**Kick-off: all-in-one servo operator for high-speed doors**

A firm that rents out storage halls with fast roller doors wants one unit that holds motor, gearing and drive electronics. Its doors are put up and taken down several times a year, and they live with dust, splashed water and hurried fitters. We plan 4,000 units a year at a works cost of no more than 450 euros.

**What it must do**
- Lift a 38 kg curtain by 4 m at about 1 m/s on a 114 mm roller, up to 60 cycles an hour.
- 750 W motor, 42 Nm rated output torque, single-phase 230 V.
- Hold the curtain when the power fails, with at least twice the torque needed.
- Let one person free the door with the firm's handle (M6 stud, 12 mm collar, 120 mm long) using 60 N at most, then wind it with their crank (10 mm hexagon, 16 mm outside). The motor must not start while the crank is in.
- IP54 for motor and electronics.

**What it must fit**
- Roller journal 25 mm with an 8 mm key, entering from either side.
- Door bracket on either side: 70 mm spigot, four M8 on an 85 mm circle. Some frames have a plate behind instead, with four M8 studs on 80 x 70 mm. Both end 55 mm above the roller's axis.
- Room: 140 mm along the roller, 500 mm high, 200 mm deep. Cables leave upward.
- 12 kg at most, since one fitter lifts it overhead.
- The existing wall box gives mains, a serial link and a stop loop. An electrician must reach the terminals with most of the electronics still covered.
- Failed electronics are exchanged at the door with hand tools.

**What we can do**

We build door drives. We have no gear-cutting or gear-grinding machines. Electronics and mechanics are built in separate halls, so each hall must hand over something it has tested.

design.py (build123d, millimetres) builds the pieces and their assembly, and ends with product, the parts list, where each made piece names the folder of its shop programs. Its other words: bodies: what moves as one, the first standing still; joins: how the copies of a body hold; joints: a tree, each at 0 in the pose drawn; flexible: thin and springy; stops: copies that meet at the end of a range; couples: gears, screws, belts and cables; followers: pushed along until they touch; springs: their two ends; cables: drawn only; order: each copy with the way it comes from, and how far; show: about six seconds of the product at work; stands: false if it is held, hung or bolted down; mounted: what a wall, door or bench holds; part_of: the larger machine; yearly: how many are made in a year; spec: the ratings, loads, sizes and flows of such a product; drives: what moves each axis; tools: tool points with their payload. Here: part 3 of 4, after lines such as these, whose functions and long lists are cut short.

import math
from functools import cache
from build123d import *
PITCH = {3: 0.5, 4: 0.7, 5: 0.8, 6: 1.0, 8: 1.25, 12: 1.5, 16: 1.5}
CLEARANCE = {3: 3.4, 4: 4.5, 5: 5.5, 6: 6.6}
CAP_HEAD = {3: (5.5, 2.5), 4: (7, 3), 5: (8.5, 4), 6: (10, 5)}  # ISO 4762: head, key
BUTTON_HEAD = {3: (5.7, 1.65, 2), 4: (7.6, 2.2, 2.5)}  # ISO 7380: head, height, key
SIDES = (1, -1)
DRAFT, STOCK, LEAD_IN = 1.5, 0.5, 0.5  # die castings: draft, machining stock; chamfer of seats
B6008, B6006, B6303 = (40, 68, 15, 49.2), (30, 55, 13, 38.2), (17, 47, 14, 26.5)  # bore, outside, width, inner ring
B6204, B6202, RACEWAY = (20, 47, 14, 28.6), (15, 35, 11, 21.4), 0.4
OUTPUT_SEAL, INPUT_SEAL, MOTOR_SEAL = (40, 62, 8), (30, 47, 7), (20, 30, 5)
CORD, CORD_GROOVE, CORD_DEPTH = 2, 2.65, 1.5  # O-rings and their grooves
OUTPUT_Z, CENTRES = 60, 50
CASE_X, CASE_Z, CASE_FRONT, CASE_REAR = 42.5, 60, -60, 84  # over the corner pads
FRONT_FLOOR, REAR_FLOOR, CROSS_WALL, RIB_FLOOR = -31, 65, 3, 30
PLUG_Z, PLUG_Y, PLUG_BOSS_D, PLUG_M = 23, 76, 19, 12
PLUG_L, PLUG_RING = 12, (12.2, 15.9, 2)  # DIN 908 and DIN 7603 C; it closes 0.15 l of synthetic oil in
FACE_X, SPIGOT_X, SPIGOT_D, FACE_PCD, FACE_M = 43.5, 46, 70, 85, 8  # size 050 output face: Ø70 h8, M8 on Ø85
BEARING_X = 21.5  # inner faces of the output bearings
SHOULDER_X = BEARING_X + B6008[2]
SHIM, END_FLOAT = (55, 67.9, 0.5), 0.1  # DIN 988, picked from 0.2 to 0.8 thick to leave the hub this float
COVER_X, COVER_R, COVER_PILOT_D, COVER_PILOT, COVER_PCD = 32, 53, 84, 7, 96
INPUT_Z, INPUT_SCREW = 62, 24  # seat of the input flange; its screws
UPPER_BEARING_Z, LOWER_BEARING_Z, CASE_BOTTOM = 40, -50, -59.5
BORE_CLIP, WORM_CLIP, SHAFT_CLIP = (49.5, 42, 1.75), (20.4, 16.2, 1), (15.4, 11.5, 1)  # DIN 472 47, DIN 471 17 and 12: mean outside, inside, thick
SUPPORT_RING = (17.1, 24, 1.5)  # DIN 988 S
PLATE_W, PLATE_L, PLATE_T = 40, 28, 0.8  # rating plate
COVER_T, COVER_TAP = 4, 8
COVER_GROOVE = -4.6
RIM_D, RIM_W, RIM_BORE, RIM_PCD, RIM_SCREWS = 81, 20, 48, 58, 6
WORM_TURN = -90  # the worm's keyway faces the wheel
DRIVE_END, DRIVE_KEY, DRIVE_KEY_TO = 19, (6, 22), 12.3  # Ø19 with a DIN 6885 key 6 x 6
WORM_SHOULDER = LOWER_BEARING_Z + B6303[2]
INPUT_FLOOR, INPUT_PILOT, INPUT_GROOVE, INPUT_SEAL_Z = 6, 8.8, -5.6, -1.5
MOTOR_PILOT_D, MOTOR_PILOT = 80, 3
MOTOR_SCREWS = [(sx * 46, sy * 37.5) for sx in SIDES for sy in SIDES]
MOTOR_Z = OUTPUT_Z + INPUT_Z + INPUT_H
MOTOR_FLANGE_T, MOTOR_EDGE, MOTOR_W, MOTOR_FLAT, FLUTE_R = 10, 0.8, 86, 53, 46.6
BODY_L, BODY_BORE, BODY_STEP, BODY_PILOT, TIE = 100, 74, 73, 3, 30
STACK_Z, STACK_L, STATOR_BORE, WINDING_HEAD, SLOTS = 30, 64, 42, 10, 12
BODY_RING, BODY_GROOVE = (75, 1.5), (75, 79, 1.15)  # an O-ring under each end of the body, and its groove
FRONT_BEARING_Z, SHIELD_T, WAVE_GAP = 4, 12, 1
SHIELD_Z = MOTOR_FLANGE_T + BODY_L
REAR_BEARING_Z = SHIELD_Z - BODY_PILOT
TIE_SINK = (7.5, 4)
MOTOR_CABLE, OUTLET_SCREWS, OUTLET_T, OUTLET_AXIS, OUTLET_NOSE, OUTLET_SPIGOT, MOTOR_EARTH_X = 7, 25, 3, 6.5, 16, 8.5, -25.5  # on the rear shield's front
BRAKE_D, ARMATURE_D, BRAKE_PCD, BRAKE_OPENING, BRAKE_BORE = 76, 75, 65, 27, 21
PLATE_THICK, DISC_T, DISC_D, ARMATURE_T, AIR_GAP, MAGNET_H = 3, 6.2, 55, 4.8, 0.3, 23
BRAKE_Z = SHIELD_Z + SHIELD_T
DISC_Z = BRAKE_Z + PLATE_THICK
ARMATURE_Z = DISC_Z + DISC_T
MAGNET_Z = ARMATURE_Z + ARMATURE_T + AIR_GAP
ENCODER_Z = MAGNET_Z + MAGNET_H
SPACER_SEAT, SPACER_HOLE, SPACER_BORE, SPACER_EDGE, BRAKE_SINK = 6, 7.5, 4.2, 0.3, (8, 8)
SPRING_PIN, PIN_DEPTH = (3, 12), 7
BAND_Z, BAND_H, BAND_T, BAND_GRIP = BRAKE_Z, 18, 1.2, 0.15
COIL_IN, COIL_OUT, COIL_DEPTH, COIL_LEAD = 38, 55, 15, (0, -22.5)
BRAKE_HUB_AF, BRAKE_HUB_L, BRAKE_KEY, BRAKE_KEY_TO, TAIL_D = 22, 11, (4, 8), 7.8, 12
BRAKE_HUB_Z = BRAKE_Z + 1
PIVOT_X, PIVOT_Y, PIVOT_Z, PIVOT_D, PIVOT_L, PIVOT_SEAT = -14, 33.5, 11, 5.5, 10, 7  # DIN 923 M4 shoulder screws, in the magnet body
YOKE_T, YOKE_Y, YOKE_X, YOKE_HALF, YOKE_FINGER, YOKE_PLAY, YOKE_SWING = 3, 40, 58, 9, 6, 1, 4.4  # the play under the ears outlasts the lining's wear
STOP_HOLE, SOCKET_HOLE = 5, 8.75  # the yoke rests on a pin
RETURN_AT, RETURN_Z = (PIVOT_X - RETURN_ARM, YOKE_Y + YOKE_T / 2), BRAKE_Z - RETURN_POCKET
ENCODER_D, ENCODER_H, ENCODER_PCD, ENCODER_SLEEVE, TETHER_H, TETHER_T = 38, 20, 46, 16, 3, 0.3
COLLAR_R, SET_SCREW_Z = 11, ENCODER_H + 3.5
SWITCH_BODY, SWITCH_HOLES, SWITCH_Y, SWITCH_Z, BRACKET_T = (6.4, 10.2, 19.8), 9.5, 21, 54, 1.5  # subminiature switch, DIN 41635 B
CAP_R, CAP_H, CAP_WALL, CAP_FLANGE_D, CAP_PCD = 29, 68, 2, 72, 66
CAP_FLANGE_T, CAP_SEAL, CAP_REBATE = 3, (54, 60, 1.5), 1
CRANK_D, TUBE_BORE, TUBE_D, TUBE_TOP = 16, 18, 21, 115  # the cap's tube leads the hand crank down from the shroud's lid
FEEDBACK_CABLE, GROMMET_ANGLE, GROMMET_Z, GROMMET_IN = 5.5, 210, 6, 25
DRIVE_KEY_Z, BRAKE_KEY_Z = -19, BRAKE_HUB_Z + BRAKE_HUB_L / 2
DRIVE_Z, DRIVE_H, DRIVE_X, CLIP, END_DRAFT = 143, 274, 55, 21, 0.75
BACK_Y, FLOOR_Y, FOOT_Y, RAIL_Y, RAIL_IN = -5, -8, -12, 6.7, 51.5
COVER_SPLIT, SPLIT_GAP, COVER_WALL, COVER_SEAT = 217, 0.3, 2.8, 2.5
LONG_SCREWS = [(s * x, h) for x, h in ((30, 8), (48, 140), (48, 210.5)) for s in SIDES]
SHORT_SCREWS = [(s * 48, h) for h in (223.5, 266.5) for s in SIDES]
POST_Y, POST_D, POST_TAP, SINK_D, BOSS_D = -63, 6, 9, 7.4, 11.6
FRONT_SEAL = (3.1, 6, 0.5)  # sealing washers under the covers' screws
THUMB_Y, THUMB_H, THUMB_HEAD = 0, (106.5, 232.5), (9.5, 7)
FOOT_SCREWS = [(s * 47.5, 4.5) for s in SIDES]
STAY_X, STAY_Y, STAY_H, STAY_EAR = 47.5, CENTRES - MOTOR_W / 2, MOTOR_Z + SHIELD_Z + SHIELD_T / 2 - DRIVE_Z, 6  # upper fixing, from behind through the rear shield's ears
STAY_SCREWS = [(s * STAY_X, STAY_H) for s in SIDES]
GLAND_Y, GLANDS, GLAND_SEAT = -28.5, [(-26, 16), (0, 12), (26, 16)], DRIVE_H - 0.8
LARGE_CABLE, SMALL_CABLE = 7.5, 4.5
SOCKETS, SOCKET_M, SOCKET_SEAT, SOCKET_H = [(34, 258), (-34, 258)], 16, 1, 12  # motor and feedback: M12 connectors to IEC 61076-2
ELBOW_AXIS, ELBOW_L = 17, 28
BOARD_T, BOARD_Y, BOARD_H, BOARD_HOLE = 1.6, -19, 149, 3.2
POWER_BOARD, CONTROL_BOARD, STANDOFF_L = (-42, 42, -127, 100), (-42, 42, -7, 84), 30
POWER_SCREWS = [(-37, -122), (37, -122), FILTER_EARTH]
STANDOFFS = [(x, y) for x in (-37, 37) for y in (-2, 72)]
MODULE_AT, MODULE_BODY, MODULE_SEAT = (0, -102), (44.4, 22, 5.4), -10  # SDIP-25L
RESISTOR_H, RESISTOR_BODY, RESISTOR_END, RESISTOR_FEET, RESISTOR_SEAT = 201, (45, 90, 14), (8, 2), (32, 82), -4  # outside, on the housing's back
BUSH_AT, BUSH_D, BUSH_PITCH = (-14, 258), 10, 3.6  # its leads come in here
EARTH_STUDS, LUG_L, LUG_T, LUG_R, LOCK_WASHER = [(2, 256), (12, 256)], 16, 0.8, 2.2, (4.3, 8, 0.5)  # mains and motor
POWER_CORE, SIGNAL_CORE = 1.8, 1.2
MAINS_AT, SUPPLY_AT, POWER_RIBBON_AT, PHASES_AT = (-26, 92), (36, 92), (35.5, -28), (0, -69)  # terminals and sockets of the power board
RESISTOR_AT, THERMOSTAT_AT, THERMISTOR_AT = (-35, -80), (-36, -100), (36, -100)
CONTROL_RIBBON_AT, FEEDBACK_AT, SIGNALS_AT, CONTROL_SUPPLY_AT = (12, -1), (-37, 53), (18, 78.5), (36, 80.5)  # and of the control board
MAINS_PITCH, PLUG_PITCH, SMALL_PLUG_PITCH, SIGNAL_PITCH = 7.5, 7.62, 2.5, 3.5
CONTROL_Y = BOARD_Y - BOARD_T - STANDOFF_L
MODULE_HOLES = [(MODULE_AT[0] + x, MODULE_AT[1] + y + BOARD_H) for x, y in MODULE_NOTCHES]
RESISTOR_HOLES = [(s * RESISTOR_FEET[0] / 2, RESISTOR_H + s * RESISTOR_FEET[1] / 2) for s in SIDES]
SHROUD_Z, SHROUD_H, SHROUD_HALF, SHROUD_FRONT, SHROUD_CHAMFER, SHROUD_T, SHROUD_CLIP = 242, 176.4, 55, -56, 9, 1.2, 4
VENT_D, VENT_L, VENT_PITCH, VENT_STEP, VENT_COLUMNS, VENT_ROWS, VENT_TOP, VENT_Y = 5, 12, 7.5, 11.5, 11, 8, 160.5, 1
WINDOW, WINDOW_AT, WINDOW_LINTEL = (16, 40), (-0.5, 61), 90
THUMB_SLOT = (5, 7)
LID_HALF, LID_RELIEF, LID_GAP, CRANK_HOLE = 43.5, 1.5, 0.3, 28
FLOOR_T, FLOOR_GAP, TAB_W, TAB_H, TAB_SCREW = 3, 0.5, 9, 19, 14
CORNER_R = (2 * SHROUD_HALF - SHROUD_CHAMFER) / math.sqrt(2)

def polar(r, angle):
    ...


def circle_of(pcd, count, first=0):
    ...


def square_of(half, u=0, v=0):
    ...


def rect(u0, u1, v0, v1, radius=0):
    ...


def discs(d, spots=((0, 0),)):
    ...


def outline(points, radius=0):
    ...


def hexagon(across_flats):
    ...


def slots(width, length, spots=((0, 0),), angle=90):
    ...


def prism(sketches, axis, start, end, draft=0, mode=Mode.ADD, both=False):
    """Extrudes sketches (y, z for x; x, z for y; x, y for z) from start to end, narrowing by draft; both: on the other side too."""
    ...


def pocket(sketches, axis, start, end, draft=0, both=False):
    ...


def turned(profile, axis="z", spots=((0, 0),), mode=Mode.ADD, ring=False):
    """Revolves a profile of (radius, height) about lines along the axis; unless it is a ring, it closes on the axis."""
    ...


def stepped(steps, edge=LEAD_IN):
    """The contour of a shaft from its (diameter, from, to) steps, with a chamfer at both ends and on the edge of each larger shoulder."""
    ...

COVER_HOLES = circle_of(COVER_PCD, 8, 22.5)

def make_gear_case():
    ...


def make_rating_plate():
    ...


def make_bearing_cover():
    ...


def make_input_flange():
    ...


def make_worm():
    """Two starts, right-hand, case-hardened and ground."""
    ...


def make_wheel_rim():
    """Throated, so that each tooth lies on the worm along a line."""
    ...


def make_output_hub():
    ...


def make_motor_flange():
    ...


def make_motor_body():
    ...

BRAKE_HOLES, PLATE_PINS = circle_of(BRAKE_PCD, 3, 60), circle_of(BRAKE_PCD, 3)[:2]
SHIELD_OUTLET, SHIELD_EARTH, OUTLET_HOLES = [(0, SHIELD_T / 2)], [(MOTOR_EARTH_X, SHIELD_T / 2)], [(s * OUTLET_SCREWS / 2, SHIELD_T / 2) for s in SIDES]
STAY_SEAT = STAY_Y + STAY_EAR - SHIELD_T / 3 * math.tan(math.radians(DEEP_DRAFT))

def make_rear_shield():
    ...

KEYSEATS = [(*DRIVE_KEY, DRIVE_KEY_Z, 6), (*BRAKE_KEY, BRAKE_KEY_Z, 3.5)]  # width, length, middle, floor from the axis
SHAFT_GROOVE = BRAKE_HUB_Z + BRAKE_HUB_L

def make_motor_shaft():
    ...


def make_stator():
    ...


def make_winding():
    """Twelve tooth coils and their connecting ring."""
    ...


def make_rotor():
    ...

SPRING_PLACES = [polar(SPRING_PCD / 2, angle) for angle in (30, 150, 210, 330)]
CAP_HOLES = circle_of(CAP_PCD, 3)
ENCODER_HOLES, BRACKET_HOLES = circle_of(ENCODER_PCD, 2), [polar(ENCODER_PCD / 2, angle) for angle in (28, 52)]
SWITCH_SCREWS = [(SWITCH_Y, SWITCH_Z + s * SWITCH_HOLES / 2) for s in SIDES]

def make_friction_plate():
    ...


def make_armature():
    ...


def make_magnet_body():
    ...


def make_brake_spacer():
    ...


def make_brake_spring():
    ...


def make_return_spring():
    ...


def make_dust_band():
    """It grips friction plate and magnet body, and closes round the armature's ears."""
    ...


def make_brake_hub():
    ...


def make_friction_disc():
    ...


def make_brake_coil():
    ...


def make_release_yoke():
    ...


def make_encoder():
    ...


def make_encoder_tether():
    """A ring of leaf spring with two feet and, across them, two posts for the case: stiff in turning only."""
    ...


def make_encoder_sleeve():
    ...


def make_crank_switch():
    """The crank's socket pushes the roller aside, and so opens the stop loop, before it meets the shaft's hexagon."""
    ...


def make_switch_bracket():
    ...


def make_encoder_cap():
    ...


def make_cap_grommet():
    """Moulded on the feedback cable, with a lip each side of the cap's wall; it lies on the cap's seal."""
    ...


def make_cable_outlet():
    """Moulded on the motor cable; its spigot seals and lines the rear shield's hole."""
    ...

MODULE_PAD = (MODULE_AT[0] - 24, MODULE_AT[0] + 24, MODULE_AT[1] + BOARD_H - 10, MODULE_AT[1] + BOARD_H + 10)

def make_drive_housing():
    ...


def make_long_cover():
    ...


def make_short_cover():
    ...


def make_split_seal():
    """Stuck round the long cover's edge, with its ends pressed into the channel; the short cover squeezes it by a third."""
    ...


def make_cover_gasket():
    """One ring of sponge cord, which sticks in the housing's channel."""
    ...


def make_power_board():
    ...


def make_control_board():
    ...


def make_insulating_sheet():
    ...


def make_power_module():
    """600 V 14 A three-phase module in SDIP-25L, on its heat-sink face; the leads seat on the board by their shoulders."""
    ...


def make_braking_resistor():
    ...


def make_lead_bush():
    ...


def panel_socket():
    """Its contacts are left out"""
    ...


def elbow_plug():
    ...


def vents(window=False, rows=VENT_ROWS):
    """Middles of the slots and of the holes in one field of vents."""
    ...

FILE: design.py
def lintel_vents():
    """The three vents over the window, which are cut off flat: (u, height)."""
    middle = VENT_TOP - 6 * VENT_STEP
    return [(k * VENT_PITCH, middle + (VENT_D if k else VENT_L) / 2 - WINDOW_LINTEL) for k in (-1, 0, 1)]


def arch(height, u=0, v=0):
    with BuildSketch() as shape:
        add(slots(VENT_D, 2 * height, [(u, v)]))
        add(rect(u - VENT_D, u + VENT_D, v, v + height + 1), mode=Mode.INTERSECT)
    return shape.sketch


def lid_vents():
    shift = VENT_TOP - 3 * VENT_STEP
    return [[(u, v - shift) for u, v in spots if math.hypot(u, v - shift) > CRANK_HOLE / 2 + 9] for spots in vents(rows=6)]


def shroud_plan(inset):
    half, cut = SHROUD_HALF - inset, SHROUD_CHAMFER - inset * (2 - math.sqrt(2))
    with BuildSketch() as shape:
        Polygon(*[(s * x, y) for s in SIDES for x, y in ((half, SHROUD_FRONT - inset), (half, half - cut), (half - cut, half))[::s]], align=None)
        fillet(shape.vertices().filter_by(lambda v: v.Y > 0), 2 * SHROUD_T - inset)
    return shape.sketch


LID_BEND = SHROUD_HALF - 2 * SHROUD_T
LID_X = SHROUD_HALF - SHROUD_T - LID_GAP
LID_OUTLINE = [(s * x, y) for s in SIDES for x, y in ((LID_X, SHROUD_FRONT), (LID_X, LID_BEND - LID_X + LID_HALF), (LID_HALF, LID_BEND))[::s]]
SHROUD_THUMBS = [(THUMB_Y - CENTRES, DRIVE_Z + h - SHROUD_Z) for h in THUMB_H]


@cache
def make_shroud():
    t, knee = SHROUD_T, SHROUD_H - 2 * SHROUD_T
    with BuildPart() as shroud:
        prism(shroud_plan(0), "z", 0, SHROUD_H)
        pocket(shroud_plan(t), "z", 0, SHROUD_H)
        pocket(outline([(SHROUD_FRONT, 0), (SHROUD_FRONT + SHROUD_CLIP, 0), (SHROUD_FRONT, SHROUD_CLIP)]), "x", -SHROUD_HALF, SHROUD_HALF)
        # the lid folds forward from the rear wall, between two reliefs
        pocket(rect(-LID_HALF - LID_RELIEF, LID_HALF + LID_RELIEF, knee, SHROUD_H), "y", LID_BEND, SHROUD_HALF)
        for s in SIDES:
            pocket(rect(s * LID_HALF, s * (LID_HALF + LID_RELIEF), knee - t, knee), "y", LID_BEND, SHROUD_HALF)
        with BuildSketch() as fold:
            with Locations((LID_BEND, knee)):
                Circle(2 * t)
                Circle(t, mode=Mode.SUBTRACT)
                Rectangle(3 * t, 3 * t, align=Align.MIN, mode=Mode.INTERSECT)
        prism(fold.sketch, "x", -LID_HALF, LID_HALF)
        prism(outline(LID_OUTLINE), "z", SHROUD_H - t, SHROUD_H)
        # vents, the window for the brake's release, and the fixing holes
        for s in SIDES:
            long, short = [[(u + VENT_Y, v) for u, v in spots] for spots in vents(window=s > 0)]
            pocket([slots(VENT_D, VENT_L, long), discs(VENT_D, short), slots(*THUMB_SLOT, SHROUD_THUMBS)] + [slots(*WINDOW, [WINDOW_AT])] * (s > 0), "x", s * (SHROUD_HALF - t), s * SHROUD_HALF)
            with Locations(Plane((*polar(CORNER_R, 90 - s * 45), TAB_SCREW), z_dir=(s, 1, 0))):
                Hole(CLEARANCE[3] / 2, 2 * t)
        pocket([arch(height, u + VENT_Y, WINDOW_LINTEL) for u, height in lintel_vents()], "x", SHROUD_HALF - t, SHROUD_HALF)
        for (long, short), axis, face in ((vents(), "y", SHROUD_HALF), (lid_vents(), "z", SHROUD_H)):
            pocket([slots(VENT_D, VENT_L, long), discs(VENT_D, short)] + [discs(CRANK_HOLE)] * (axis == "z"), axis, face - t, face)
    return shroud.part


TAB_FACE = CORNER_R - SHROUD_T
TAB_ROOT = TAB_FACE - 2 * FLOOR_T


def floor_outline():
    """The flat of the shroud's floor, without its tabs: a U round the motor."""
    outer, inner, flat = SHROUD_HALF - SHROUD_T - 0.3, MOTOR_W / 2 + FLOOR_GAP, MOTOR_FLAT / 2 + FLOOR_GAP
    cut, front = TAB_ROOT * math.sqrt(2) - outer, RAIL_Y + 0.5 - CENTRES
    right = [(flat, inner), (inner, flat), (inner, front), (outer, front), (outer, cut), (cut, outer)]
    return right + [(-x, y) for x, y in right[::-1]]


@cache
def make_shroud_floor():
    with BuildPart() as tab:
        with BuildSketch() as fold:
            with Locations((TAB_ROOT, 2 * FLOOR_T)):
                Circle(2 * FLOOR_T)
                Circle(FLOOR_T, mode=Mode.SUBTRACT)
                Rectangle(3 * FLOOR_T, 3 * FLOOR_T, align=(Align.MIN, Align.MAX), mode=Mode.INTERSECT)
            add(rect(TAB_FACE - FLOOR_T, TAB_FACE, 2 * FLOOR_T, TAB_H))
        prism(fold.sketch, "y", -TAB_W / 2, TAB_W / 2)
        pocket(discs(3, [(0, TAB_SCREW)]), "x", TAB_ROOT, TAB_FACE)
    with BuildPart() as floor:
        prism(outline(floor_outline()), "z", 0, FLOOR_T)
        with PolarLocations(0, 2, 45, 180):
            add(tab.part)
    return floor.part


# ================================================================ standard parts
@cache
def cap_screw(size, length):
    head, key = CAP_HEAD[size]
    tip = min(0.12 * size, 0.6)
    with BuildPart() as screw:
        turned([(size / 2 - tip, -length), (size / 2, tip - length), (size / 2, 0), (head / 2, 0), (head / 2, 0.9 * size), (head / 2 - 0.08 * size, size)])
        pocket(hexagon(key), "z", 0.45 * size, size)
    return screw.part


@cache
def button_screw(size, length):
    head, height, key = BUTTON_HEAD[size]
    tip = 0.12 * size
    with BuildPart() as screw:
        with BuildSketch(Plane.XZ) as half:
            with BuildLine():
                Polyline((0.2 * head, height), (0, height), (0, -length), (size / 2 - tip, -length), (size / 2, tip - length), (size / 2, 0), (head / 2, 0), (head / 2, 0.15 * height))
                RadiusArc((0.2 * head, height), (head / 2, 0.15 * height), 0.55 * head)
            make_face()
        revolve(half.sketch, Axis.Z)
        pocket(hexagon(key), "z", 0.35 * height, height)
    return screw.part


def raceway(r, width):
    return [(r, 0.35 * width), (r - RACEWAY, 0.35 * width + RACEWAY / 2), (r - RACEWAY, 0.65 * width - RACEWAY / 2), (r, 0.65 * width)]


@cache
def inner_ring(bearing):
    bore, _, width, ring = bearing
    with BuildPart() as part:
        turned([(bore / 2 + 0.6, 0), (ring / 2, 0), *raceway(ring / 2, width), (ring / 2, width), (bore / 2 + 0.6, width), (bore / 2, width - 0.6), (bore / 2, 0.6)], ring=True)
    return part.part


@cache
def outer_ring(bearing):
    """The balls in their raceway and the cage are one body with it; all but the three bearings in the oil are sealed and greased"""
    bore, outside, width, ring = bearing
    r, land, inner = outside / 2, (outside - ring + bore) / 2, ring / 2 + 0.05
    with BuildPart() as part:
        turned([(inner, 0.3), (land, 0.3), (land, 0), (r - 0.6, 0), (r, 0.6), (r, width - 0.6), (r - 0.6, width), (land, width), (land, width - 0.3), (inner, width - 0.3),
                *raceway(inner, width)[::-1]], ring=True)
    return part.part


@cache
def lip_seal(sizes):
    """DIN 3760 A, with its closed face at z = 0 and its lip toward -z."""
    r, out, width = sizes[0] / 2, sizes[1] / 2, sizes[2]
    with BuildPart() as seal:
        turned([(r + 0.6, 0), (out - 0.4, 0), (out, -0.4), (out, -width), (out - 1.3, -width), (out - 1.3, -1.5), (r + 2, -1.5), (r + 2, 1 - width), (r + 0.4, 1 - width), (r - 0.15, 2 - width)], ring=True)
    return seal.part


@cache
def o_ring(bore, cord=CORD):
    with BuildPart() as ring:
        Torus((bore + cord) / 2, cord / 2)
    return ring.part


@cache
def circlip(sizes):
    outside, inside, thick = sizes
    with BuildPart() as clip:
        prism(discs(outside), "z", 0, thick)
        pocket(discs(inside), "z", 0, thick)
        pocket(rect(0, outside, -outside / 12, outside / 12), "z", 0, thick)
    return clip.part


@cache
def parallel_key(width, length):
    with BuildPart() as key:
        prism(slots(width, length), "x", 0, width)
    return key.part


@cache
def gland(size, across_flats, height, cable):
    """With its seal drawn down on the cable."""
    corner = across_flats * 0.55
    with BuildPart() as nut:
        with BuildSketch(Plane.XZ) as dome:
            add(rect(-corner, corner, 6, height))
            fillet(dome.vertices().group_by(Axis.Y)[-1], corner * 0.62)
            split(bisect_by=Plane.YZ)
        revolve(dome.sketch, Axis.Z)
        prism(hexagon(across_flats), "z", 0, height, mode=Mode.INTERSECT)
    with BuildPart() as body:
        turned([(size / 2 - 0.8, -8), (size / 2, -7.2), (size / 2, 6)])
        prism(hexagon(across_flats), "z", 0, 4)
        add(nut.part)
        pocket(discs(size / 2), "z", -8, height / 2)
        pocket(discs(cable), "z", 0, height)
    return body.part


@cache
def make_end_cap():
    r = B6303[1] / 2
    with BuildPart() as cap:
        turned([(r - 0.5, 0), (r, 0.5), (r, 7), (r - 1.5, 7), (r - 1.5, 1.5)])
    return cap.part


@cache
def make_oil_plug():
    with BuildPart() as plug:
        turned([(PLUG_M / 2 - 0.8, -PLUG_L), (PLUG_M / 2, 0.8 - PLUG_L), (PLUG_M / 2, 0), (8.5, 0), (8.5, 2.5), (8, 3)])
        pocket(hexagon(6), "z", -4, 3)
    return plug.part


@cache
def make_wave_washer():
    """Drawn flat, at its fitted height"""
    with BuildPart() as washer:
        turned([(14.5, 0), (17.2, 0), (17.2, WAVE_GAP), (14.5, WAVE_GAP)], ring=True)
    return washer.part


@cache
def flat_ring(sizes):
    """A washer, a sealing ring or a length of tube."""
    bore, outside, height = sizes
    with BuildPart() as ring:
        prism(discs(outside), "z", 0, height)
        pocket(discs(bore), "z", 0, height)
    return ring.part


@cache
def make_crank_plug():
    r = TUBE_BORE / 2
    with BuildPart() as plug:
        turned([(r - 1.5, 0), (r - 1.5, -8), (r - 0.5, -8), (r + 0.15, -7), (r + 0.25, 0), (r + 2.5, 0), (r + 2.5, 1.5)])
        prism(rect(-r, r, 0.5, 11, 3), "y", -1.5, 1.5)
    return plug.part


@cache
def make_pivot_screw():
    with BuildPart() as screw:
        turned([(1.6, -5), (2, -4.6), (2, 0), (PIVOT_D / 2, 0), (PIVOT_D / 2, PIVOT_L), (4.25, PIVOT_L), (4.25, PIVOT_L + 2.4)])
        pocket(rect(-5, 5, -0.5, 0.5), "z", PIVOT_L + 1.2, PIVOT_L + 2.4)
    return screw.part


@cache
def make_set_screw():
    with BuildPart() as screw:
        turned([(1, -5), (1.5, -4.5), (1.5, 0)])
        pocket(hexagon(1.5), "z", -2, 0)
    return screw.part


@cache
def make_spring_pin():
    """Drawn as fitted, with its slit closed; free it is 0.3 thicker"""
    with BuildPart() as pin:
        turned(stepped([(SPRING_PIN[0], 0, SPRING_PIN[1])], 0.3))
        pocket(discs(SPRING_PIN[0] - 1.2), "z", 0, SPRING_PIN[1])
    return pin.part


@cache
def make_switch_screw():
    with BuildPart() as screw:
        turned([(0.2, -9.5), (1.1, -7.7), (1.1, 0), (2.1, 0), (2.1, 1.1), (1.4, 1.8)])
        pocket([rect(-1, 1, -0.25, 0.25), rect(-0.25, 0.25, -1, 1)], "z", 0.9, 1.8)
    return screw.part


@cache
def make_release_socket():
    """Clinched into the inside of the yoke's bridge: the handle's Ø12 collar bears on the outside, and draws the nut onto its seat."""
    with BuildPart() as nut:
        turned([(SOCKET_HOLE / 2 + 0.03, -0.9), (SOCKET_HOLE / 2 + 0.03, 0), (5.5, 0), (5.5, 4)])
        pocket(discs(6), "z", -1, 4)
    return nut.part


@cache
def make_thumb_screw():
    r, height = THUMB_HEAD[0] / 2, THUMB_HEAD[1]
    with BuildPart() as screw:
        turned([(1.6, -8), (2, -7.6), (2, 0), (r - 0.3, 0), (r, 0.3), (r, height - 0.4), (r - 0.4, height)])
    return screw.part


@cache
def make_standoff():
    with BuildPart() as standoff:
        prism(hexagon(5.5), "z", 0, STANDOFF_L)
        turned([(1.2, -8), (1.5, -7.7), (1.5, 0)])
        pocket(discs(3), "z", STANDOFF_L - 8, STANDOFF_L)
    return standoff.part


@cache
def make_earth_lug():
    with BuildPart() as lug:
        prism(slots(8, LUG_L, [(-4, 0)], 0), "z", 0, LUG_T)
        turned([(LUG_R, -LUG_L), (LUG_R, -LUG_L / 2)], "x", [(0, LUG_R)])
        pocket(discs(4.3), "z", 0, 1)
    return lug.part


# ================================================================ assembly
def facing(point, way, x_way=None):
    """The place of a piece whose z points along way."""
    return Location(Plane(point, x_way or ((0, 1, 0) if way[0] else (1, 0, 0)), way))


def on_motor(z, x=0, y=0, turn=0):
    return Location((x, CENTRES + y, MOTOR_Z + z), (0, 0, turn))


def on_drive(x, y, h):
    return facing((x, y, DRIVE_Z + h), FRONT)


def on_back(x, y, h):
    return facing((x, y, DRIVE_Z + h), REAR)


def on_output(x, way, y=0, z=0):
    return facing((x, y, OUTPUT_Z + z), way)


RIGHT, LEFT, FRONT, REAR, UP, DOWN = (1, 0, 0), (-1, 0, 0), (0, -1, 0), (0, 1, 0), (0, 0, 1), (0, 0, -1)
CASE, WORM, INPUT = Location((0, 0, OUTPUT_Z)), Location((0, CENTRES, OUTPUT_Z), (0, 0, WORM_TURN)), Location((0, CENTRES, OUTPUT_Z + INPUT_Z))
DRIVE, SHROUD, SHAFT = Location((0, 0, DRIVE_Z)), Location((0, CENTRES, SHROUD_Z)), on_motor(0, turn=WORM_TURN)
PIVOT = (PIVOT_X, CENTRES, MOTOR_Z + MAGNET_Z + PIVOT_Z)
THUMBS = [(1, THUMB_H[1]), (-1, THUMB_H[1]), (-1, THUMB_H[0])]
EARTH_POINTS = [facing((x, y, DRIVE_Z + h), FRONT, way) for (x, h), y, way in ((EARTH_STUDS[0], BOARD_Y, RIGHT), (EARTH_STUDS[1], BOARD_Y, LEFT), ((MOTOR_EARTH_X, STAY_H), STAY_Y, DOWN))]

if __name__ == "__main__":
    assembly = Compound(children=[
        CASE * make_gear_case(),  # Gear case-1
        Location((0, FRONT_FLOOR + PLATE_L / 2, OUTPUT_Z + CASE_Z)) * make_rating_plate(),  # Rating plate-1
        on_output(-COVER_X, LEFT) * make_bearing_cover(),  # Bearing cover-1
        on_output(-COVER_X - COVER_GROOVE - CORD_GROOVE / 2, LEFT) * o_ring(COVER_PILOT_D - 2 * CORD_DEPTH),  # Cover O-ring-1
        *[on_output(-COVER_X - COVER_T, LEFT, y, z) * cap_screw(6, 12) for y, z in COVER_HOLES],  # Cover screw
        on_output(0, RIGHT) * make_output_hub(),  # Output hub-1
        on_output(0, RIGHT) * make_wheel_rim(),  # Wheel rim-1
        *[on_output(-RIM_W / 2, LEFT, y, z) * cap_screw(5, 25) for y, z in circle_of(RIM_PCD, RIM_SCREWS)],  # Rim screw
        *[on_output(way[0] * BEARING_X, way) * inner_ring(B6008) for way in (RIGHT, LEFT)],  # Output bearing inner
        *[on_output(way[0] * BEARING_X, way) * outer_ring(B6008) for way in (RIGHT, LEFT)],  # Output bearing outer
        on_output(-SHOULDER_X - END_FLOAT, LEFT) * flat_ring(SHIM),  # Shim-1
        *[on_output(way[0] * (SPIGOT_X - LEAD_IN), way) * lip_seal(OUTPUT_SEAL) for way in (RIGHT, LEFT)],  # Output seal
        WORM * make_worm(),  # Worm-1
        WORM * Location((0, 0, UPPER_BEARING_Z)) * inner_ring(B6006),  # Upper bearing inner-1
        WORM * Location((0, 0, UPPER_BEARING_Z)) * outer_ring(B6006),  # Upper bearing outer-1
        WORM * Location((0, 0, WORM_SHOULDER)) * flat_ring(SUPPORT_RING),  # Support ring-1
        WORM * Location((0, 0, LOWER_BEARING_Z)) * inner_ring(B6303),  # Lower bearing inner-1
        WORM * Location((0, 0, LOWER_BEARING_Z)) * outer_ring(B6303),  # Lower bearing outer-1
        WORM * Location((0, 0, LOWER_BEARING_Z - WORM_CLIP[2])) * circlip(WORM_CLIP),  # Worm circlip-1
        WORM * Location((0, 0, LOWER_BEARING_Z - BORE_CLIP[2])) * circlip(BORE_CLIP),  # Bore circlip-1
        WORM * Location((0, 0, CASE_BOTTOM)) * make_end_cap(),  # End cap-1
        facing((0, PLUG_Y, OUTPUT_Z + PLUG_Z), REAR) * flat_ring(PLUG_RING),  # Plug ring-1
        facing((0, PLUG_Y + PLUG_RING[2], OUTPUT_Z + PLUG_Z), REAR) * make_oil_plug(),  # Oil plug-1
        INPUT * make_input_flange(),  # Input flange-1
        INPUT * Location((0, 0, INPUT_GROOVE + CORD_GROOVE / 2)) * o_ring(B6006[1] - 2 * CORD_DEPTH),  # Flange O-ring-1
        INPUT * Location((0, 0, INPUT_SEAL_Z + INPUT_SEAL[2])) * lip_seal(INPUT_SEAL),  # Input seal-1
        *[INPUT * Location((x, y, INPUT_FLOOR)) * cap_screw(6, 16) for x, y in square_of(INPUT_SCREW)],  # Flange screw
        on_motor(0) * make_motor_flange(),  # Motor flange-1
        facing((0, CENTRES, MOTOR_Z + LEAD_IN - MOTOR_PILOT + MOTOR_SEAL[2]), UP) * lip_seal(MOTOR_SEAL),  # Motor seal-1
        *[on_motor(MOTOR_FLANGE_T, x, y) * cap_screw(6, 20) for x, y in MOTOR_SCREWS],  # Motor screw
        on_motor(MOTOR_FLANGE_T) * make_motor_body(),  # Motor body-1
        *[on_motor(z) * o_ring(*BODY_RING) for z in (MOTOR_FLANGE_T - BODY_GROOVE[2] / 2, SHIELD_Z + BODY_GROOVE[2] / 2)],  # Body O-ring
        on_motor(STACK_Z) * make_stator(),  # Stator-1
        on_motor(STACK_Z) * make_winding(),  # Winding-1
        on_motor(STACK_Z) * make_rotor(),  # Rotor-1
        SHAFT * make_motor_shaft(),  # Motor shaft-1
        SHAFT * Location((KEYSEATS[0][3], 0, DRIVE_KEY_Z)) * parallel_key(*DRIVE_KEY),  # Drive key-1
        SHAFT * Location((KEYSEATS[1][3], 0, BRAKE_KEY_Z)) * parallel_key(*BRAKE_KEY),  # Brake key-1
        on_motor(FRONT_BEARING_Z) * inner_ring(B6204),  # Bearing 6204 inner-1
        on_motor(FRONT_BEARING_Z) * outer_ring(B6204),  # Bearing 6204 outer-1
        on_motor(REAR_BEARING_Z) * inner_ring(B6202),  # Rear bearing inner-1
        on_motor(REAR_BEARING_Z) * outer_ring(B6202),  # Rear bearing outer-1
        on_motor(REAR_BEARING_Z + B6202[2]) * make_wave_washer(),  # Wave washer-1
        on_motor(SHIELD_Z) * make_rear_shield(),  # Rear shield-1
        *[on_motor(BRAKE_Z - TIE_SINK[1], x, y) * cap_screw(4, 115) for x, y in square_of(TIE)],  # Tie screw
        on_drive(0, STAY_Y, STAY_H) * make_cable_outlet(),  # Cable outlet-1
        *[on_drive(x, STAY_Y - OUTLET_T, STAY_H) * cap_screw(3, 8) for x, _ in OUTLET_HOLES],  # Outlet screw
        *[on_motor(BRAKE_Z - PIN_DEPTH, x, y) * make_spring_pin() for x, y in PLATE_PINS],  # Plate pin
        on_motor(BRAKE_Z) * make_friction_plate(),  # Friction plate-1
        on_motor(BRAKE_HUB_Z, turn=WORM_TURN) * make_brake_hub(),  # Brake hub-1
        on_motor(SHAFT_GROOVE) * circlip(SHAFT_CLIP),  # Hub circlip-1
        on_motor(DISC_Z, turn=WORM_TURN) * make_friction_disc(),  # Friction disc-1
        *[on_motor(DISC_Z, x, y) * make_brake_spacer() for x, y in BRAKE_HOLES],  # Brake spacer
        on_motor(ARMATURE_Z) * make_armature(),  # Armature-1
        *[on_motor(ARMATURE_Z + ARMATURE_T, x, y) * make_brake_spring() for x, y in SPRING_PLACES],  # Brake spring
        on_motor(MAGNET_Z) * make_magnet_body(),  # Magnet body-1
        on_motor(MAGNET_Z) * make_brake_coil(),  # Brake coil-1
        on_motor(BAND_Z) * make_dust_band(),  # Dust band-1
        *[on_motor(ENCODER_Z - BRAKE_SINK[1], x, y) * cap_screw(4, 40) for x, y in BRAKE_HOLES],  # Brake screw
        Location(PIVOT) * make_release_yoke(),  # Release yoke-1
        facing((PIVOT[0] + YOKE_X, *PIVOT[1:]), LEFT) * make_release_socket(),  # Release socket-1
        *[facing((PIVOT[0], CENTRES + way[1] * PIVOT_Y, PIVOT[2]), way) * make_pivot_screw() for way in (REAR, FRONT)],  # Pivot screw
        facing((0, CENTRES + BRAKE_D / 2 - PIN_DEPTH, PIVOT[2]), REAR) * make_spring_pin(),  # Stop pin-1
        on_motor(RETURN_Z, *RETURN_AT) * make_return_spring(),  # Return spring-1
        on_motor(ENCODER_Z) * make_encoder_tether(),  # Encoder tether-1
        on_motor(ENCODER_Z + TETHER_H) * make_encoder(),  # Encoder-1
        on_motor(ENCODER_Z + TETHER_H) * make_encoder_sleeve(),  # Encoder sleeve-1
        facing((TAIL_D / 2 + 4.99, CENTRES, MOTOR_Z + ENCODER_Z + TETHER_H + SET_SCREW_Z), RIGHT) * make_set_screw(),  # Encoder set screw-1
        *[on_motor(ENCODER_Z + t, x, y) * cap_screw(3, 5) for t, spots in ((TETHER_T, ENCODER_HOLES), (BRACKET_T, BRACKET_HOLES)) for x, y in spots],  # Encoder screw
        on_motor(ENCODER_Z) * make_switch_bracket(),  # Switch bracket-1
        on_motor(ENCODER_Z) * make_crank_switch(),  # Crank switch-1
        *[on_motor(ENCODER_Z) * facing((-SWITCH_BODY[0] / 2, y, z), LEFT) * make_switch_screw() for y, z in SWITCH_SCREWS],  # Switch screw
        on_motor(ENCODER_Z) * make_cap_grommet(),  # Cap grommet-1
        on_motor(ENCODER_Z + (CAP_REBATE - CAP_SEAL[2]) / 2) * flat_ring(CAP_SEAL),  # Cap seal-1
        on_motor(ENCODER_Z) * make_encoder_cap(),  # Encoder cap-1
        *[on_motor(ENCODER_Z + CAP_FLANGE_T, x, y) * cap_screw(3, 8) for x, y in CAP_HOLES],  # Cap screw

        on_motor(ENCODER_Z + TUBE_TOP) * make_crank_plug(),  # Crank plug-1
        DRIVE * make_drive_housing(),  # Drive housing-1
        *[on_drive(x, FOOT_Y, h) * button_screw(4, 16) for x, h in FOOT_SCREWS],  # Foot screw
        *[on_back(x, STAY_SEAT, h) * cap_screw(4, 16) for x, h in STAY_SCREWS],  # Stay screw
        on_back(SOCKETS[0][0], SOCKET_SEAT, SOCKETS[0][1]) * panel_socket(),  # Motor socket-1
        on_back(SOCKETS[1][0], SOCKET_SEAT, SOCKETS[1][1]) * panel_socket(),  # Feedback socket-1
        on_back(SOCKETS[0][0], SOCKET_SEAT + SOCKET_H, SOCKETS[0][1]) * elbow_plug(),  # Motor plug-1
        on_back(SOCKETS[1][0], SOCKET_SEAT + SOCKET_H, SOCKETS[1][1]) * elbow_plug(),  # Feedback plug-1
        on_back(0, RESISTOR_SEAT, RESISTOR_H) * make_braking_resistor(),  # Braking resistor-1
        *[on_back(x, RESISTOR_SEAT + RESISTOR_END[1], h) * cap_screw(3, 8) for x, h in RESISTOR_HOLES],  # Resistor screw
        on_back(BUSH_AT[0], BACK_Y, BUSH_AT[1]) * make_lead_bush(),  # Lead bush-1
        on_drive(0, FLOOR_Y, BOARD_H) * make_insulating_sheet(),  # Insulating sheet-1
        on_drive(MODULE_AT[0], MODULE_SEAT, BOARD_H + MODULE_AT[1]) * make_power_module(),  # Power module-1
        *[on_drive(x, MODULE_SEAT - MODULE_BODY[2], h) * cap_screw(3, 12) for x, h in MODULE_HOLES],  # Module screw
        on_drive(0, BOARD_Y, BOARD_H) * make_power_board(),  # Power board-1
        *[on_drive(x, BOARD_Y - BOARD_T, BOARD_H + y) * make_standoff() for x, y in STANDOFFS],  # Standoff
        on_drive(0, CONTROL_Y, BOARD_H) * make_control_board(),  # Control board-1
        *[on_drive(x, y - BOARD_T, BOARD_H + v) * cap_screw(3, 8) for y, spots in ((BOARD_Y, POWER_SCREWS), (CONTROL_Y, STANDOFFS)) for x, v in spots],  # Board screw
        *[place * make_earth_lug() for place in EARTH_POINTS],  # Earth lug
        *[place * Location((0, 0, LUG_T)) * flat_ring(LOCK_WASHER) for place in EARTH_POINTS],  # Earth washer
        *[place * Location((0, 0, LUG_T + LOCK_WASHER[2])) * cap_screw(4, 8) for place in EARTH_POINTS],  # Earth screw
        *[Location((x, GLAND_Y, DRIVE_Z + GLAND_SEAT)) * gland(size, 19, 24, LARGE_CABLE) for x, size in GLANDS[::2]],  # Large gland
        Location((GLANDS[1][0], GLAND_Y, DRIVE_Z + GLAND_SEAT)) * gland(GLANDS[1][1], 15, 18, SMALL_CABLE),  # Small gland-1
        DRIVE * make_cover_gasket(),  # Cover gasket-1
        DRIVE * make_long_cover(),  # Long cover-1
        DRIVE * make_split_seal(),  # Split seal-1
        DRIVE * make_short_cover(),  # Short cover-1
        *[on_drive(x, POST_Y - COVER_SEAT, h) * flat_ring(FRONT_SEAL) for x, h in LONG_SCREWS + SHORT_SCREWS],  # Front seal
        *[on_drive(x, POST_Y - COVER_SEAT - FRONT_SEAL[2], h) * cap_screw(3, 10) for x, h in LONG_SCREWS + SHORT_SCREWS],  # Front screw
        SHROUD * make_shroud(),  # Shroud-1
        SHROUD * make_shroud_floor(),  # Shroud floor-1
        *[SHROUD * facing((*polar(CORNER_R, 90 - s * 45), TAB_SCREW), (s, 1, 0), UP) * button_screw(3, 5) for s in SIDES],  # Floor screw
        *[facing((s * DRIVE_X, THUMB_Y, DRIVE_Z + h), (s, 0, 0)) * make_thumb_screw() for s, h in THUMBS],  # Thumb screw
    ])


# ================================================================ product
def copies(name, count, first=1):
    return [f"{name}-{k}" for k in range(first, first + count)]


def made(name, material, finish, **more):
    return {name: {"folder": name.lower().replace(" ", "_"), "material": material, "finish": finish, **more}}


def thread(male, size, start, end, pitch=None):
    return {"male": male, "d": size, "pitch": pitch or PITCH[size], "from": [0, 0, start], "to": [0, 0, end]}


def put(names, way, travel, **more):
    return {"put": [names] if isinstance(names, str) else names, "from": way, "travel": travel, **more}


def lead(d, colour, *corners):
    """A lead in straight runs, bent at each corner to a radius of 3.5 diameters."""
    points = [Vector(corner) for corner in corners]
    ways = [(b - a).normalized() for a, b in zip(points, points[1:])]
    through = [(points[0], ways[0])]
    for corner, before, after in zip(points[1:], ways, ways[1:]):
        run = 3.5 * d * math.tan(math.radians(before.get_angle(after)) / 2)
        through += [(corner - before * run, before), (corner + after * run, after)]
    return {"d": d, "finish": f"{colour} plastic", "through": [["frame", [round(v, 2) for v in point], [round(v, 3) for v in way]] for point, way in through + [(points[-1], ways[-1])]]}


def row(middle, pitch, count, upright=False):
    """The x and z of a connector's pins, from the left or from below."""
    steps = [(k - (count - 1) / 2) * pitch for k in range(count)]
    return [(middle[0] + step * (not upright), DRIVE_Z + BOARD_H + middle[1] + step * upright) for step in steps]


def mains_leads():
    x, y, top, stud = GLANDS[0][0], POWER_TOP - 4, GLAND_END, DRIVE_Z + EARTH_STUDS[0][1]
    cores = [lead(2.4, colour, (x + s * 1.4, GLAND_Y - 1, top), (x + s * 1.4, GLAND_Y - 1, top - 10), (u, y, z + 7), (u, y, z))
             for colour, s, (u, z) in zip(("blue", "brown"), (-1, 1), row(MAINS_AT, MAINS_PITCH, 2))]
    lug_x, lug_y = EARTH_STUDS[0][0] - LUG_L, BOARD_Y - LUG_R
    earth = lead(2.4, "green-yellow", (x, GLAND_Y + 1.5, top), (x, GLAND_Y + 1.5, stud), (lug_x - 2.5, lug_y, stud), (lug_x, lug_y, stud))
    return [lead(LARGE_CABLE, "black", (x, GLAND_Y, top + 30), (x, GLAND_Y, top)), *cores, earth]


def signal_leads():
    pins, y, found = row(SIGNALS_AT, SIGNAL_PITCH, 7), CONTROL_TOP - 3.5, []
    for (x, _), d, length, colours, ends in ((GLANDS[1], SMALL_CABLE, 24, ("brown", "black", "blue"), pins[:3]), (GLANDS[2], LARGE_CABLE, 30, ("yellow", "black", "white", "green"), pins[3:])):
        found.append(lead(d, "grey", (x, GLAND_Y, GLAND_END + length), (x, GLAND_Y, GLAND_END)))
        for k, (colour, (u, z)) in enumerate(zip(colours, ends)):
            start = x + 1.25 * (k - (len(ends) - 1) / 2)
            found.append(lead(SIGNAL_CORE, colour, (start, GLAND_Y, GLAND_END), (start, GLAND_Y, GLAND_END - 8), (u, y, GLAND_END - 8), (u, y, z)))
    return found


def under_board(x, z, lane, pin, over, socket):
    """From the housing's back, down behind the power board, round its edge and into a socket."""
    edge, y = math.copysign(POWER_BOARD[1] + 6, lane), FLOOR_Y - 2
    return (x, FLOOR_Y - 10.5, z), (lane, y, z - 28), (lane, y, pin[1]), (edge, y, pin[1]), (edge, over, pin[1]), (pin[0], over, pin[1]), (pin[0], socket, pin[1])


def motor_leads():
    (x, h), outlet_y, outlet_z, ring_z = SOCKETS[0], STAY_Y - OUTLET_AXIS, DRIVE_Z + STAY_H, MOTOR_Z + STACK_Z + STACK_L + WINDING_HEAD
    z, nose, stud, phases = DRIVE_Z + h, OUTLET_NOSE / math.sqrt(2), DRIVE_Z + EARTH_STUDS[1][1], ("red", "white", "black")
    cable = lead(MOTOR_CABLE, "black", (nose, outlet_y, outlet_z + nose), (x, outlet_y, outlet_z + x), (x, outlet_y, z - 72), (x, ELBOW_Y, z - 42), (x, ELBOW_Y, z - ELBOW_L))
    # from the outlet to the winding, and to the motor's earth screw
    cores = [(POWER_CORE, colour, 1.85 * k, -0.5) for k, colour in enumerate(phases, -1)] + [(SIGNAL_CORE, "yellow", s, 1.2) for s in SIDES]
    winding = [lead(d, colour, (u, STAY_Y, outlet_z + v), (u, CENTRES - 27.5 + v, outlet_z + v), (u, CENTRES - 27.5 + v, ring_z)) for d, colour, u, v in cores]
    tail = lead(POWER_CORE, "green-yellow", (-3.7, outlet_y, outlet_z + 3.7), (-9, outlet_y, outlet_z + 9), (-9, outlet_y, outlet_z + LUG_L + 7),
                (MOTOR_EARTH_X, STAY_Y - LUG_R, outlet_z + LUG_L + 7), (MOTOR_EARTH_X, STAY_Y - LUG_R, outlet_z + LUG_L))
    # from the socket to the housing's second earth screw, and to the power board
    earth = lead(POWER_CORE, "green-yellow", (x + 2, FLOOR_Y, stud), (x + 2, BOARD_Y - LUG_R, stud), (EARTH_STUDS[1][0] + LUG_L, BOARD_Y - LUG_R, stud))
    power = [lead(POWER_CORE, colour, (x - 4 + 2 * k, FLOOR_Y, z + 1), *under_board(x - 4 + 2 * k, z + 1, MODULE_PAD[1] + 4 + 2 * k, pin, POWER_TOP - 28 + 2 * k, POWER_TOP - 12))
             for k, (colour, pin) in enumerate(zip(phases, row(PHASES_AT, PLUG_PITCH, 3)))]
    thermistor = [lead(SIGNAL_CORE, "yellow", (x - 4 + 1.5 * k, FLOOR_Y, z - 2), *under_board(x - 4 + 1.5 * k, z - 2, MODULE_PAD[1] + 1 + 1.5 * k, pin, POWER_TOP - 16, POWER_TOP - 7))
                  for k, pin in enumerate(row(THERMISTOR_AT, SMALL_PLUG_PITCH, 2, True))]
    return [cable, *winding, tail, earth, *power, *thermistor]


def resistor_leads():
    end, found = DRIVE_Z + RESISTOR_H + RESISTOR_BODY[1] / 2 - RESISTOR_END[0], []
    for s, d, colour, pins, over, socket in ((-1, POWER_CORE, "white", row(RESISTOR_AT, PLUG_PITCH, 2, True), 25, 12), (1, SIGNAL_CORE, "grey", row(THERMOSTAT_AT, SMALL_PLUG_PITCH, 2, True), 16, 7)):
        for up, pin in zip(SIDES, pins):
            x, y, z = BUSH_AT[0] + s * BUSH_PITCH / 2, RESISTOR_SEAT + 9 + up * BUSH_PITCH / 2, DRIVE_Z + BUSH_AT[1] + up * BUSH_PITCH / 2
            found.append(lead(d, colour, (x, y, end), (x, y, z), *under_board(x, z, MODULE_PAD[0] - 4.5 + 2 * s + up, pin, POWER_TOP - over, POWER_TOP - socket)))
    return found


def board_leads():
    """The ribbon and the 24 V pair between the boards."""
    y, ends = CONTROL_TOP - 14, [("grey", *row(POWER_RIBBON_AT, 0, 1), *row(CONTROL_RIBBON_AT, 0, 1), 9)]
    ends += [(colour, a, b, 7) for colour, a, b in zip(("red", "black"), row(SUPPLY_AT, SMALL_PLUG_PITCH, 2), row(CONTROL_SUPPLY_AT, SMALL_PLUG_PITCH, 2))]
    return [lead(1, colour, (x0, POWER_TOP - rise, z0), (x0, y, z0), (x1, y, z1), (x1, CONTROL_TOP - rise, z1)) for colour, (x0, z0), (x1, z1), rise in ends]


def feedback_leads():
    def in_cap(r, angle, z):
        x, y = polar(r, angle)
        return x, CENTRES + y, MOTOR_Z + ENCODER_Z + z

    (x, h), lane, y = SOCKETS[1], ENCODER_D / 2 + 1.5, CONTROL_TOP - 13
    z, knee = DRIVE_Z + h, CAP_FLANGE_D / 2 + 3.5 * FEEDBACK_CABLE
    cable = lead(FEEDBACK_CABLE, "black", in_cap(CAP_R, GROMMET_ANGLE, GROMMET_Z), in_cap(knee, GROMMET_ANGLE, GROMMET_Z), in_cap(knee, GROMMET_ANGLE, 33), (x, ELBOW_Y, z - ELBOW_L - 7),
                 (x, ELBOW_Y, z - ELBOW_L))
    # under the cap
    encoder = [lead(1, colour, in_cap(ENCODER_D / 2, GROMMET_ANGLE + 1.6 * u, GROMMET_Z + 0.55 * v), in_cap(CAP_R, GROMMET_ANGLE + u, GROMMET_Z + 0.55 * v))
               for colour, (u, v) in zip(("red", "black", "blue", "white"), square_of(1))]
    brake = [lead(1, "orange", in_cap(-COIL_LEAD[1], 270 + 1.5 * s, COIL_DEPTH - MAGNET_H), *[in_cap(r, angle, GROMMET_Z + 0.55 * s) for r, angle in (
        (-COIL_LEAD[1], 270 + 1.5 * s), (lane + 1, 242), (lane, GROMMET_ANGLE + 4.5), (CAP_R, GROMMET_ANGLE + 3))]) for s in SIDES]
    switch = [lead(1, "yellow", in_cap(lane + 1, 90 + 1.5 * s, SWITCH_Z - SWITCH_BODY[2] / 2), *[in_cap(r, angle, GROMMET_Z + 0.55 * s) for r, angle in (
        (lane + 1, 90 + 1.5 * s), (lane + 1, 120), (lane + 1, 150), (lane + 1, 178), (lane, GROMMET_ANGLE - 4.5), (CAP_R, GROMMET_ANGLE - 3))]) for s in SIDES]
    # from the socket to the control board
    colours = ("red", "black", "blue", "white", "orange", "orange", "yellow", "yellow")
    inside = [lead(1, colour, (x + u, FLOOR_Y, z + v), (x + u - 3, y + v / 2, z + v), (pin[0], y + v / 2, pin[1]), (pin[0], CONTROL_TOP - 7, pin[1]))
              for colour, (u, v), pin in zip(colours, circle_of(5, 8), row(FEEDBACK_AT, SMALL_PLUG_PITCH, 8, True))]
    return [cable, *encoder, *brake, *switch, *inside]


A380, BLACK, GRAPHITE = "aluminium A380", "#2e2e31 paint", "#55565a paint"
MOTOR_SET = "frameless servo motor 750 W 220 V 2500 rpm, 12 slots 10 poles, 74 x 64, with PTC thermistor as thermal protector"
ENCODER = "absolute multi-turn encoder 17 bit, RS485, 5 V, hollow shaft 12, with stator coupling"
CONNECTORS = {"Motor": "M-coded, 5 poles and earth, 630 V 8 A", "Feedback": "A-coded, 8 poles, 30 V 2 A"}
MOTOR_AXIS = [0, CENTRES, MOTOR_Z]
POWER_TOP, CONTROL_TOP, GLAND_END = BOARD_Y - BOARD_T, CONTROL_Y - BOARD_T, DRIVE_Z + GLAND_SEAT - 8
ELBOW_Y = SOCKET_SEAT + SOCKET_H + ELBOW_AXIS

product = {
    "name": "Servo operator for high-speed doors, 750 W, with worm reducer 15:1",
    "yearly": 4000,
    "part_of": "high-speed roller door",
    "stands": False,
    "mounted": ["Gear case-1"],
    "pieces": {
        **made("Gear case", A380, BLACK),
        **made("Rating plate", "aluminium 5052-H32", "aluminium"),
        **made("Bearing cover", A380, "aluminium"),
        **made("Input flange", A380, GRAPHITE),
        **made("Output hub", "steel C45", "steel"),
        **made("Motor flange", A380, GRAPHITE),
        **made("Motor body", "aluminium 6063-T6", "#4a4b4e paint"),
        **made("Rear shield", A380, GRAPHITE),
        **made("Motor shaft", "steel C45", "steel"),
        **made("Friction plate", "stainless steel 430", "steel"),
        **made("Armature", "mild steel S235", "nickel"),
        **made("Magnet body", "mild steel S235", "zinc steel"),
        **made("Brake spacer", "stainless steel 303", "steel"),
        **made("Brake spring", "spring steel", "steel"),
        **made("Return spring", "spring steel", "zinc steel"),
        **made("Dust band", "rubber EPDM", "black rubber"),
        **made("Brake hub", "steel C45", "blackened steel"),
        **made("Release yoke", "mild steel S235", "blackened steel"),
        **made("Switch bracket", "galvanised steel DX51D", "zinc steel"),
        **made("Encoder cap", "PC-ABS V0", "black plastic"),
        **made("Drive housing", A380, GRAPHITE),
        **made("Long cover", "PC-ABS V0", "#38342f plastic"),
        **made("Short cover", "PC-ABS V0", "#38342f plastic"),
        **made("Power board", "FR4", "green plastic"),
        **made("Control board", "FR4", "green plastic"),
        **made("Insulating sheet", "PC V0", "black plastic"),
        **made("Shroud", "aluminium 5052-H32", "#808185 paint"),
        **made("Shroud floor", "steel DC01", "#3a3a3c paint"),
        # Worm and rim are a gear maker's matched set for size 050 reducers: grinding the flanks and throating the wheel take machines of their own.
        "Worm": {"bought": "worm shaft of gear set size 050, 15:1, module 2.5, 2 starts, bore 19, case-hardened and ground", "material": "case-hardening steel 16MnCr5", "finish": "steel"},
        "Wheel rim": {"bought": "throated worm wheel rim of gear set size 050, 15:1, module 2.5, 30 teeth, CuSn12Ni2", "material": "phosphor bronze", "finish": "bronze"},
        "Output bearing inner": {"bought": "ball bearing 6008, 40 x 68 x 15", "material": "steel", "grams": 70},
        "Output bearing outer": {"bought": "ball bearing 6008, 40 x 68 x 15", "material": "steel", "grams": 120},
        "Upper bearing inner": {"bought": "ball bearing 6006-2RS, 30 x 55 x 13", "material": "steel", "grams": 40},
        "Upper bearing outer": {"bought": "ball bearing 6006-2RS, 30 x 55 x 13", "material": "steel", "grams": 75},
        "Lower bearing inner": {"bought": "ball bearing 6303, 17 x 47 x 14", "material": "steel", "grams": 35},
        "Lower bearing outer": {"bought": "ball bearing 6303, 17 x 47 x 14", "material": "steel", "grams": 80},
        "Bearing 6204 inner": {"bought": "BEARING 6204"},
        "Bearing 6204 outer": {"bought": "BEARING 6204"},
        "Rear bearing inner": {"bought": "BEARING 6202"},
        "Rear bearing outer": {"bought": "BEARING 6202"},
        "Shim": {"bought": "shim ring DIN 988 55 x 68 x 0.5", "material": "steel"},
        "Support ring": {"bought": "supporting ring DIN 988 S 17 x 24 x 1.5", "material": "spring steel"},
        "Output seal": {"bought": "lip seal DIN 3760 A 40 x 62 x 8", "material": "rubber NBR", "finish": "#8c8c8e rubber", "grams": 20},
        "Input seal": {"bought": "lip seal DIN 3760 A 30 x 47 x 7", "material": "rubber NBR", "finish": "black rubber", "grams": 11},
        "Motor seal": {"bought": "lip seal DIN 3760 A 20 x 30 x 5", "material": "rubber NBR", "finish": "black rubber", "grams": 4},
        "End cap": {"bought": "sealing end cap 47 x 7", "material": "rubber NBR", "finish": "black rubber", "grams": 15},
        "Cover O-ring": {"bought": "ORING 81x2", "material": "rubber NBR"},
        "Flange O-ring": {"bought": "ORING 52x2", "material": "rubber NBR"},
        "Body O-ring": {"bought": "ORING 75x1.5", "material": "rubber NBR"},
        "Oil plug": {"bought": "screw plug DIN 908 M12x1.5", "material": "steel", "finish": "blackened steel", "threads": [thread(True, PLUG_M, 0, -PLUG_L)]},
        "Plug ring": {"bought": "crush washer DIN 7603 C 12 x 16 x 2", "material": "copper", "finish": "copper"},
        "Worm circlip": {"bought": "circlip DIN 471 17 x 1", "material": "spring steel", "finish": "blackened steel", "flexible": True},
        "Bore circlip": {"bought": "circlip DIN 472 47 x 1.75", "material": "spring steel", "finish": "blackened steel", "flexible": True},
        "Hub circlip": {"bought": "circlip DIN 471 12 x 1", "material": "spring steel", "finish": "blackened steel", "flexible": True},
        "Wave washer": {"bought": "wave spring washer 29 x 34.4 for bearing 6202, 2.5 free", "material": "spring steel", "finish": "blackened steel", "grams": 1},
        "Drive key": {"bought": "parallel key DIN 6885 A 6 x 6 x 22", "material": "steel"},
        "Brake key": {"bought": "parallel key DIN 6885 A 4 x 4 x 8", "material": "steel"},
        "Stator": {"bought": MOTOR_SET, "material": "steel", "finish": "grey steel", "grams": 870},
        "Winding": {"bought": MOTOR_SET, "material": "copper", "finish": "copper", "grams": 340},
        "Rotor": {"bought": MOTOR_SET, "material": "steel", "finish": "nickel", "grams": 380},
        "Friction disc": {"bought": "brake disc with two linings 55 x 6.2, hexagon 22", "material": "bakelite", "finish": "brown plastic", "grams": 35},
        "Brake coil": {"bought": "brake coil 24 V 15 W, 38 x 55 x 14, class F", "material": "copper", "finish": "copper", "grams": 90},
        "Encoder": {"bought": ENCODER, "material": "aluminium", "finish": "black plastic", "grams": 60},
        "Encoder tether": {"bought": ENCODER, "material": "stainless spring steel 301", "finish": "steel", "flexible": True},
        "Encoder sleeve": {"bought": ENCODER, "material": "steel", "grams": 22,
                           "threads": [{"male": False, "d": 3, "pitch": 0.5, "from": [COLLAR_R, 0, SET_SCREW_Z], "to": [TAIL_D / 2, 0, SET_SCREW_Z]}]},
        "Crank switch": {"bought": "subminiature microswitch with roller lever and leads, normally closed, 30 V 1 A", "material": "PBT-GF30", "finish": "black plastic", "grams": 3},
        "Crank plug": {"bought": "pull-tab plug for bore 18", "material": "rubber EPDM", "finish": "black rubber"},
        "Cable outlet": {"bought": "angled flange grommet, moulded on motor cable 4 x 0.75 + 2 x 0.25 mm2", "material": "TPU", "finish": "black rubber"},
        "Cap grommet": {"bought": "slide-in grommet, moulded on feedback cable 8 x 0.25 mm2", "material": "TPU", "finish": "black rubber"},
        "Lead bush": {"bought": "sealing grommet for four leads, hole 10, wall 3", "material": "silicone", "finish": "black rubber"},
        **{f"{name} socket": {"bought": f"M12 panel socket {kind}, IP67, with O-ring and leads", "material": "brass", "finish": "nickel", "grams": 22,
                              "threads": [thread(True, SOCKET_M, 0, FLOOR_Y - SOCKET_SEAT), thread(False, 12, SOCKET_H, SOCKET_H - 9, 1)]} for name, kind in CONNECTORS.items()},
        **{f"{name} plug": {"bought": f"M12 angled plug {kind}, IP67", "material": "PA6", "finish": "black plastic", "grams": 20, "threads": [thread(True, 12, 0, -7, 1)]}
           for name, kind in CONNECTORS.items()},
        "Front seal": {"bought": "polyamide sealing washer 3 x 6 x 0.5", "material": "PA6", "finish": "black plastic"},
        "Cap seal": {"bought": "sealing washer of closed-cell EPDM foam 54 x 60 x 1.5", "material": "foam", "finish": "black rubber"},
        "Cover gasket": {"bought": "cord of closed-cell silicone foam 1.5 x 3, joined to a ring", "material": "foam", "finish": "black rubber"},
        "Split seal": {"bought": "self-adhesive strip of closed-cell EPDM foam 3 x 3", "material": "foam", "finish": "black rubber"},
        "Pivot screw": {"bought": "shoulder screw DIN 923 M4 x 10", "material": "steel", "threads": [thread(True, 4, 0, -5)]},
        "Release socket": {"bought": "CLINCH M6"},
        "Power module": {"bought": "intelligent power module STGIPS14K60, 600 V 14 A, 12 W loss", "material": "bakelite", "finish": "black plastic", "grams": 13},
        "Braking resistor": {"bought": "aluminium-cased braking resistor 100 ohm 100 W, IP65, with thermal switch and leads", "material": "aluminium", "finish": "aluminium", "grams": 110},
        "Standoff": {"bought": "hexagon standoff M3 x 30, male and female", "material": "brass", "threads": [thread(True, 3, 0, -8), thread(False, 3, STANDOFF_L, STANDOFF_L - 8)]},
        "Earth lug": {"bought": "ring terminal M4 for 0.5 to 1.5 mm2", "material": "copper", "finish": "tin"},
        "Earth washer": {"bought": "serrated lock washer DIN 6798 A 4.3", "material": "spring steel", "finish": "zinc steel"},  # drawn without its teeth
        "Large gland": {"bought": "cable gland M16x1.5 IP68, with its O-ring", "material": "PA6", "finish": "black plastic", "threads": [thread(True, 16, 0, -8)]},
        "Small gland": {"bought": "cable gland M12x1.5 IP68, with its O-ring", "material": "PA6", "finish": "black plastic", "threads": [thread(True, 12, 0, -8)]},
        "Tie screw": {"bought": "motor tie bolt M4 x 115 with socket head, 8.8", "material": "steel", "finish": "zinc steel", "threads": [thread(True, 4, -95, -115)]},
        "Encoder set screw": {"bought": "ISO4026 M3x5"},
        **{name: {"bought": "spring pin ISO 8752 3 x 12", "material": "spring steel", "finish": "blackened steel"} for name in ("Stop pin", "Plate pin")},
        "Switch screw": {"bought": "TAPPING 2.2x9.5"},
        "Thumb screw": {"bought": "thumb screw M4 x 8", "material": "stainless steel 304", "finish": "chrome", "threads": [thread(True, 4, 0, -8)]},
        **{name: {"bought": f"ISO4762 {size}", "finish": "zinc steel"} for name, size in {
            "Cover screw": "M6x12", "Rim screw": "M5x25", "Flange screw": "M6x16", "Motor screw": "M6x20", "Brake screw": "M4x40", "Encoder screw": "M3x5", "Cap screw": "M3x8",
            "Outlet screw": "M3x8", "Stay screw": "M4x16", "Resistor screw": "M3x8", "Module screw": "M3x12", "Board screw": "M3x8", "Earth screw": "M4x8", "Front screw": "M3x10"}.items()},
        **{name: {"bought": f"ISO7380 {size}", "finish": "blackened steel"} for name, size in {"Foot screw": "M4x16", "Floor screw": "M3x5"}.items()},
    },
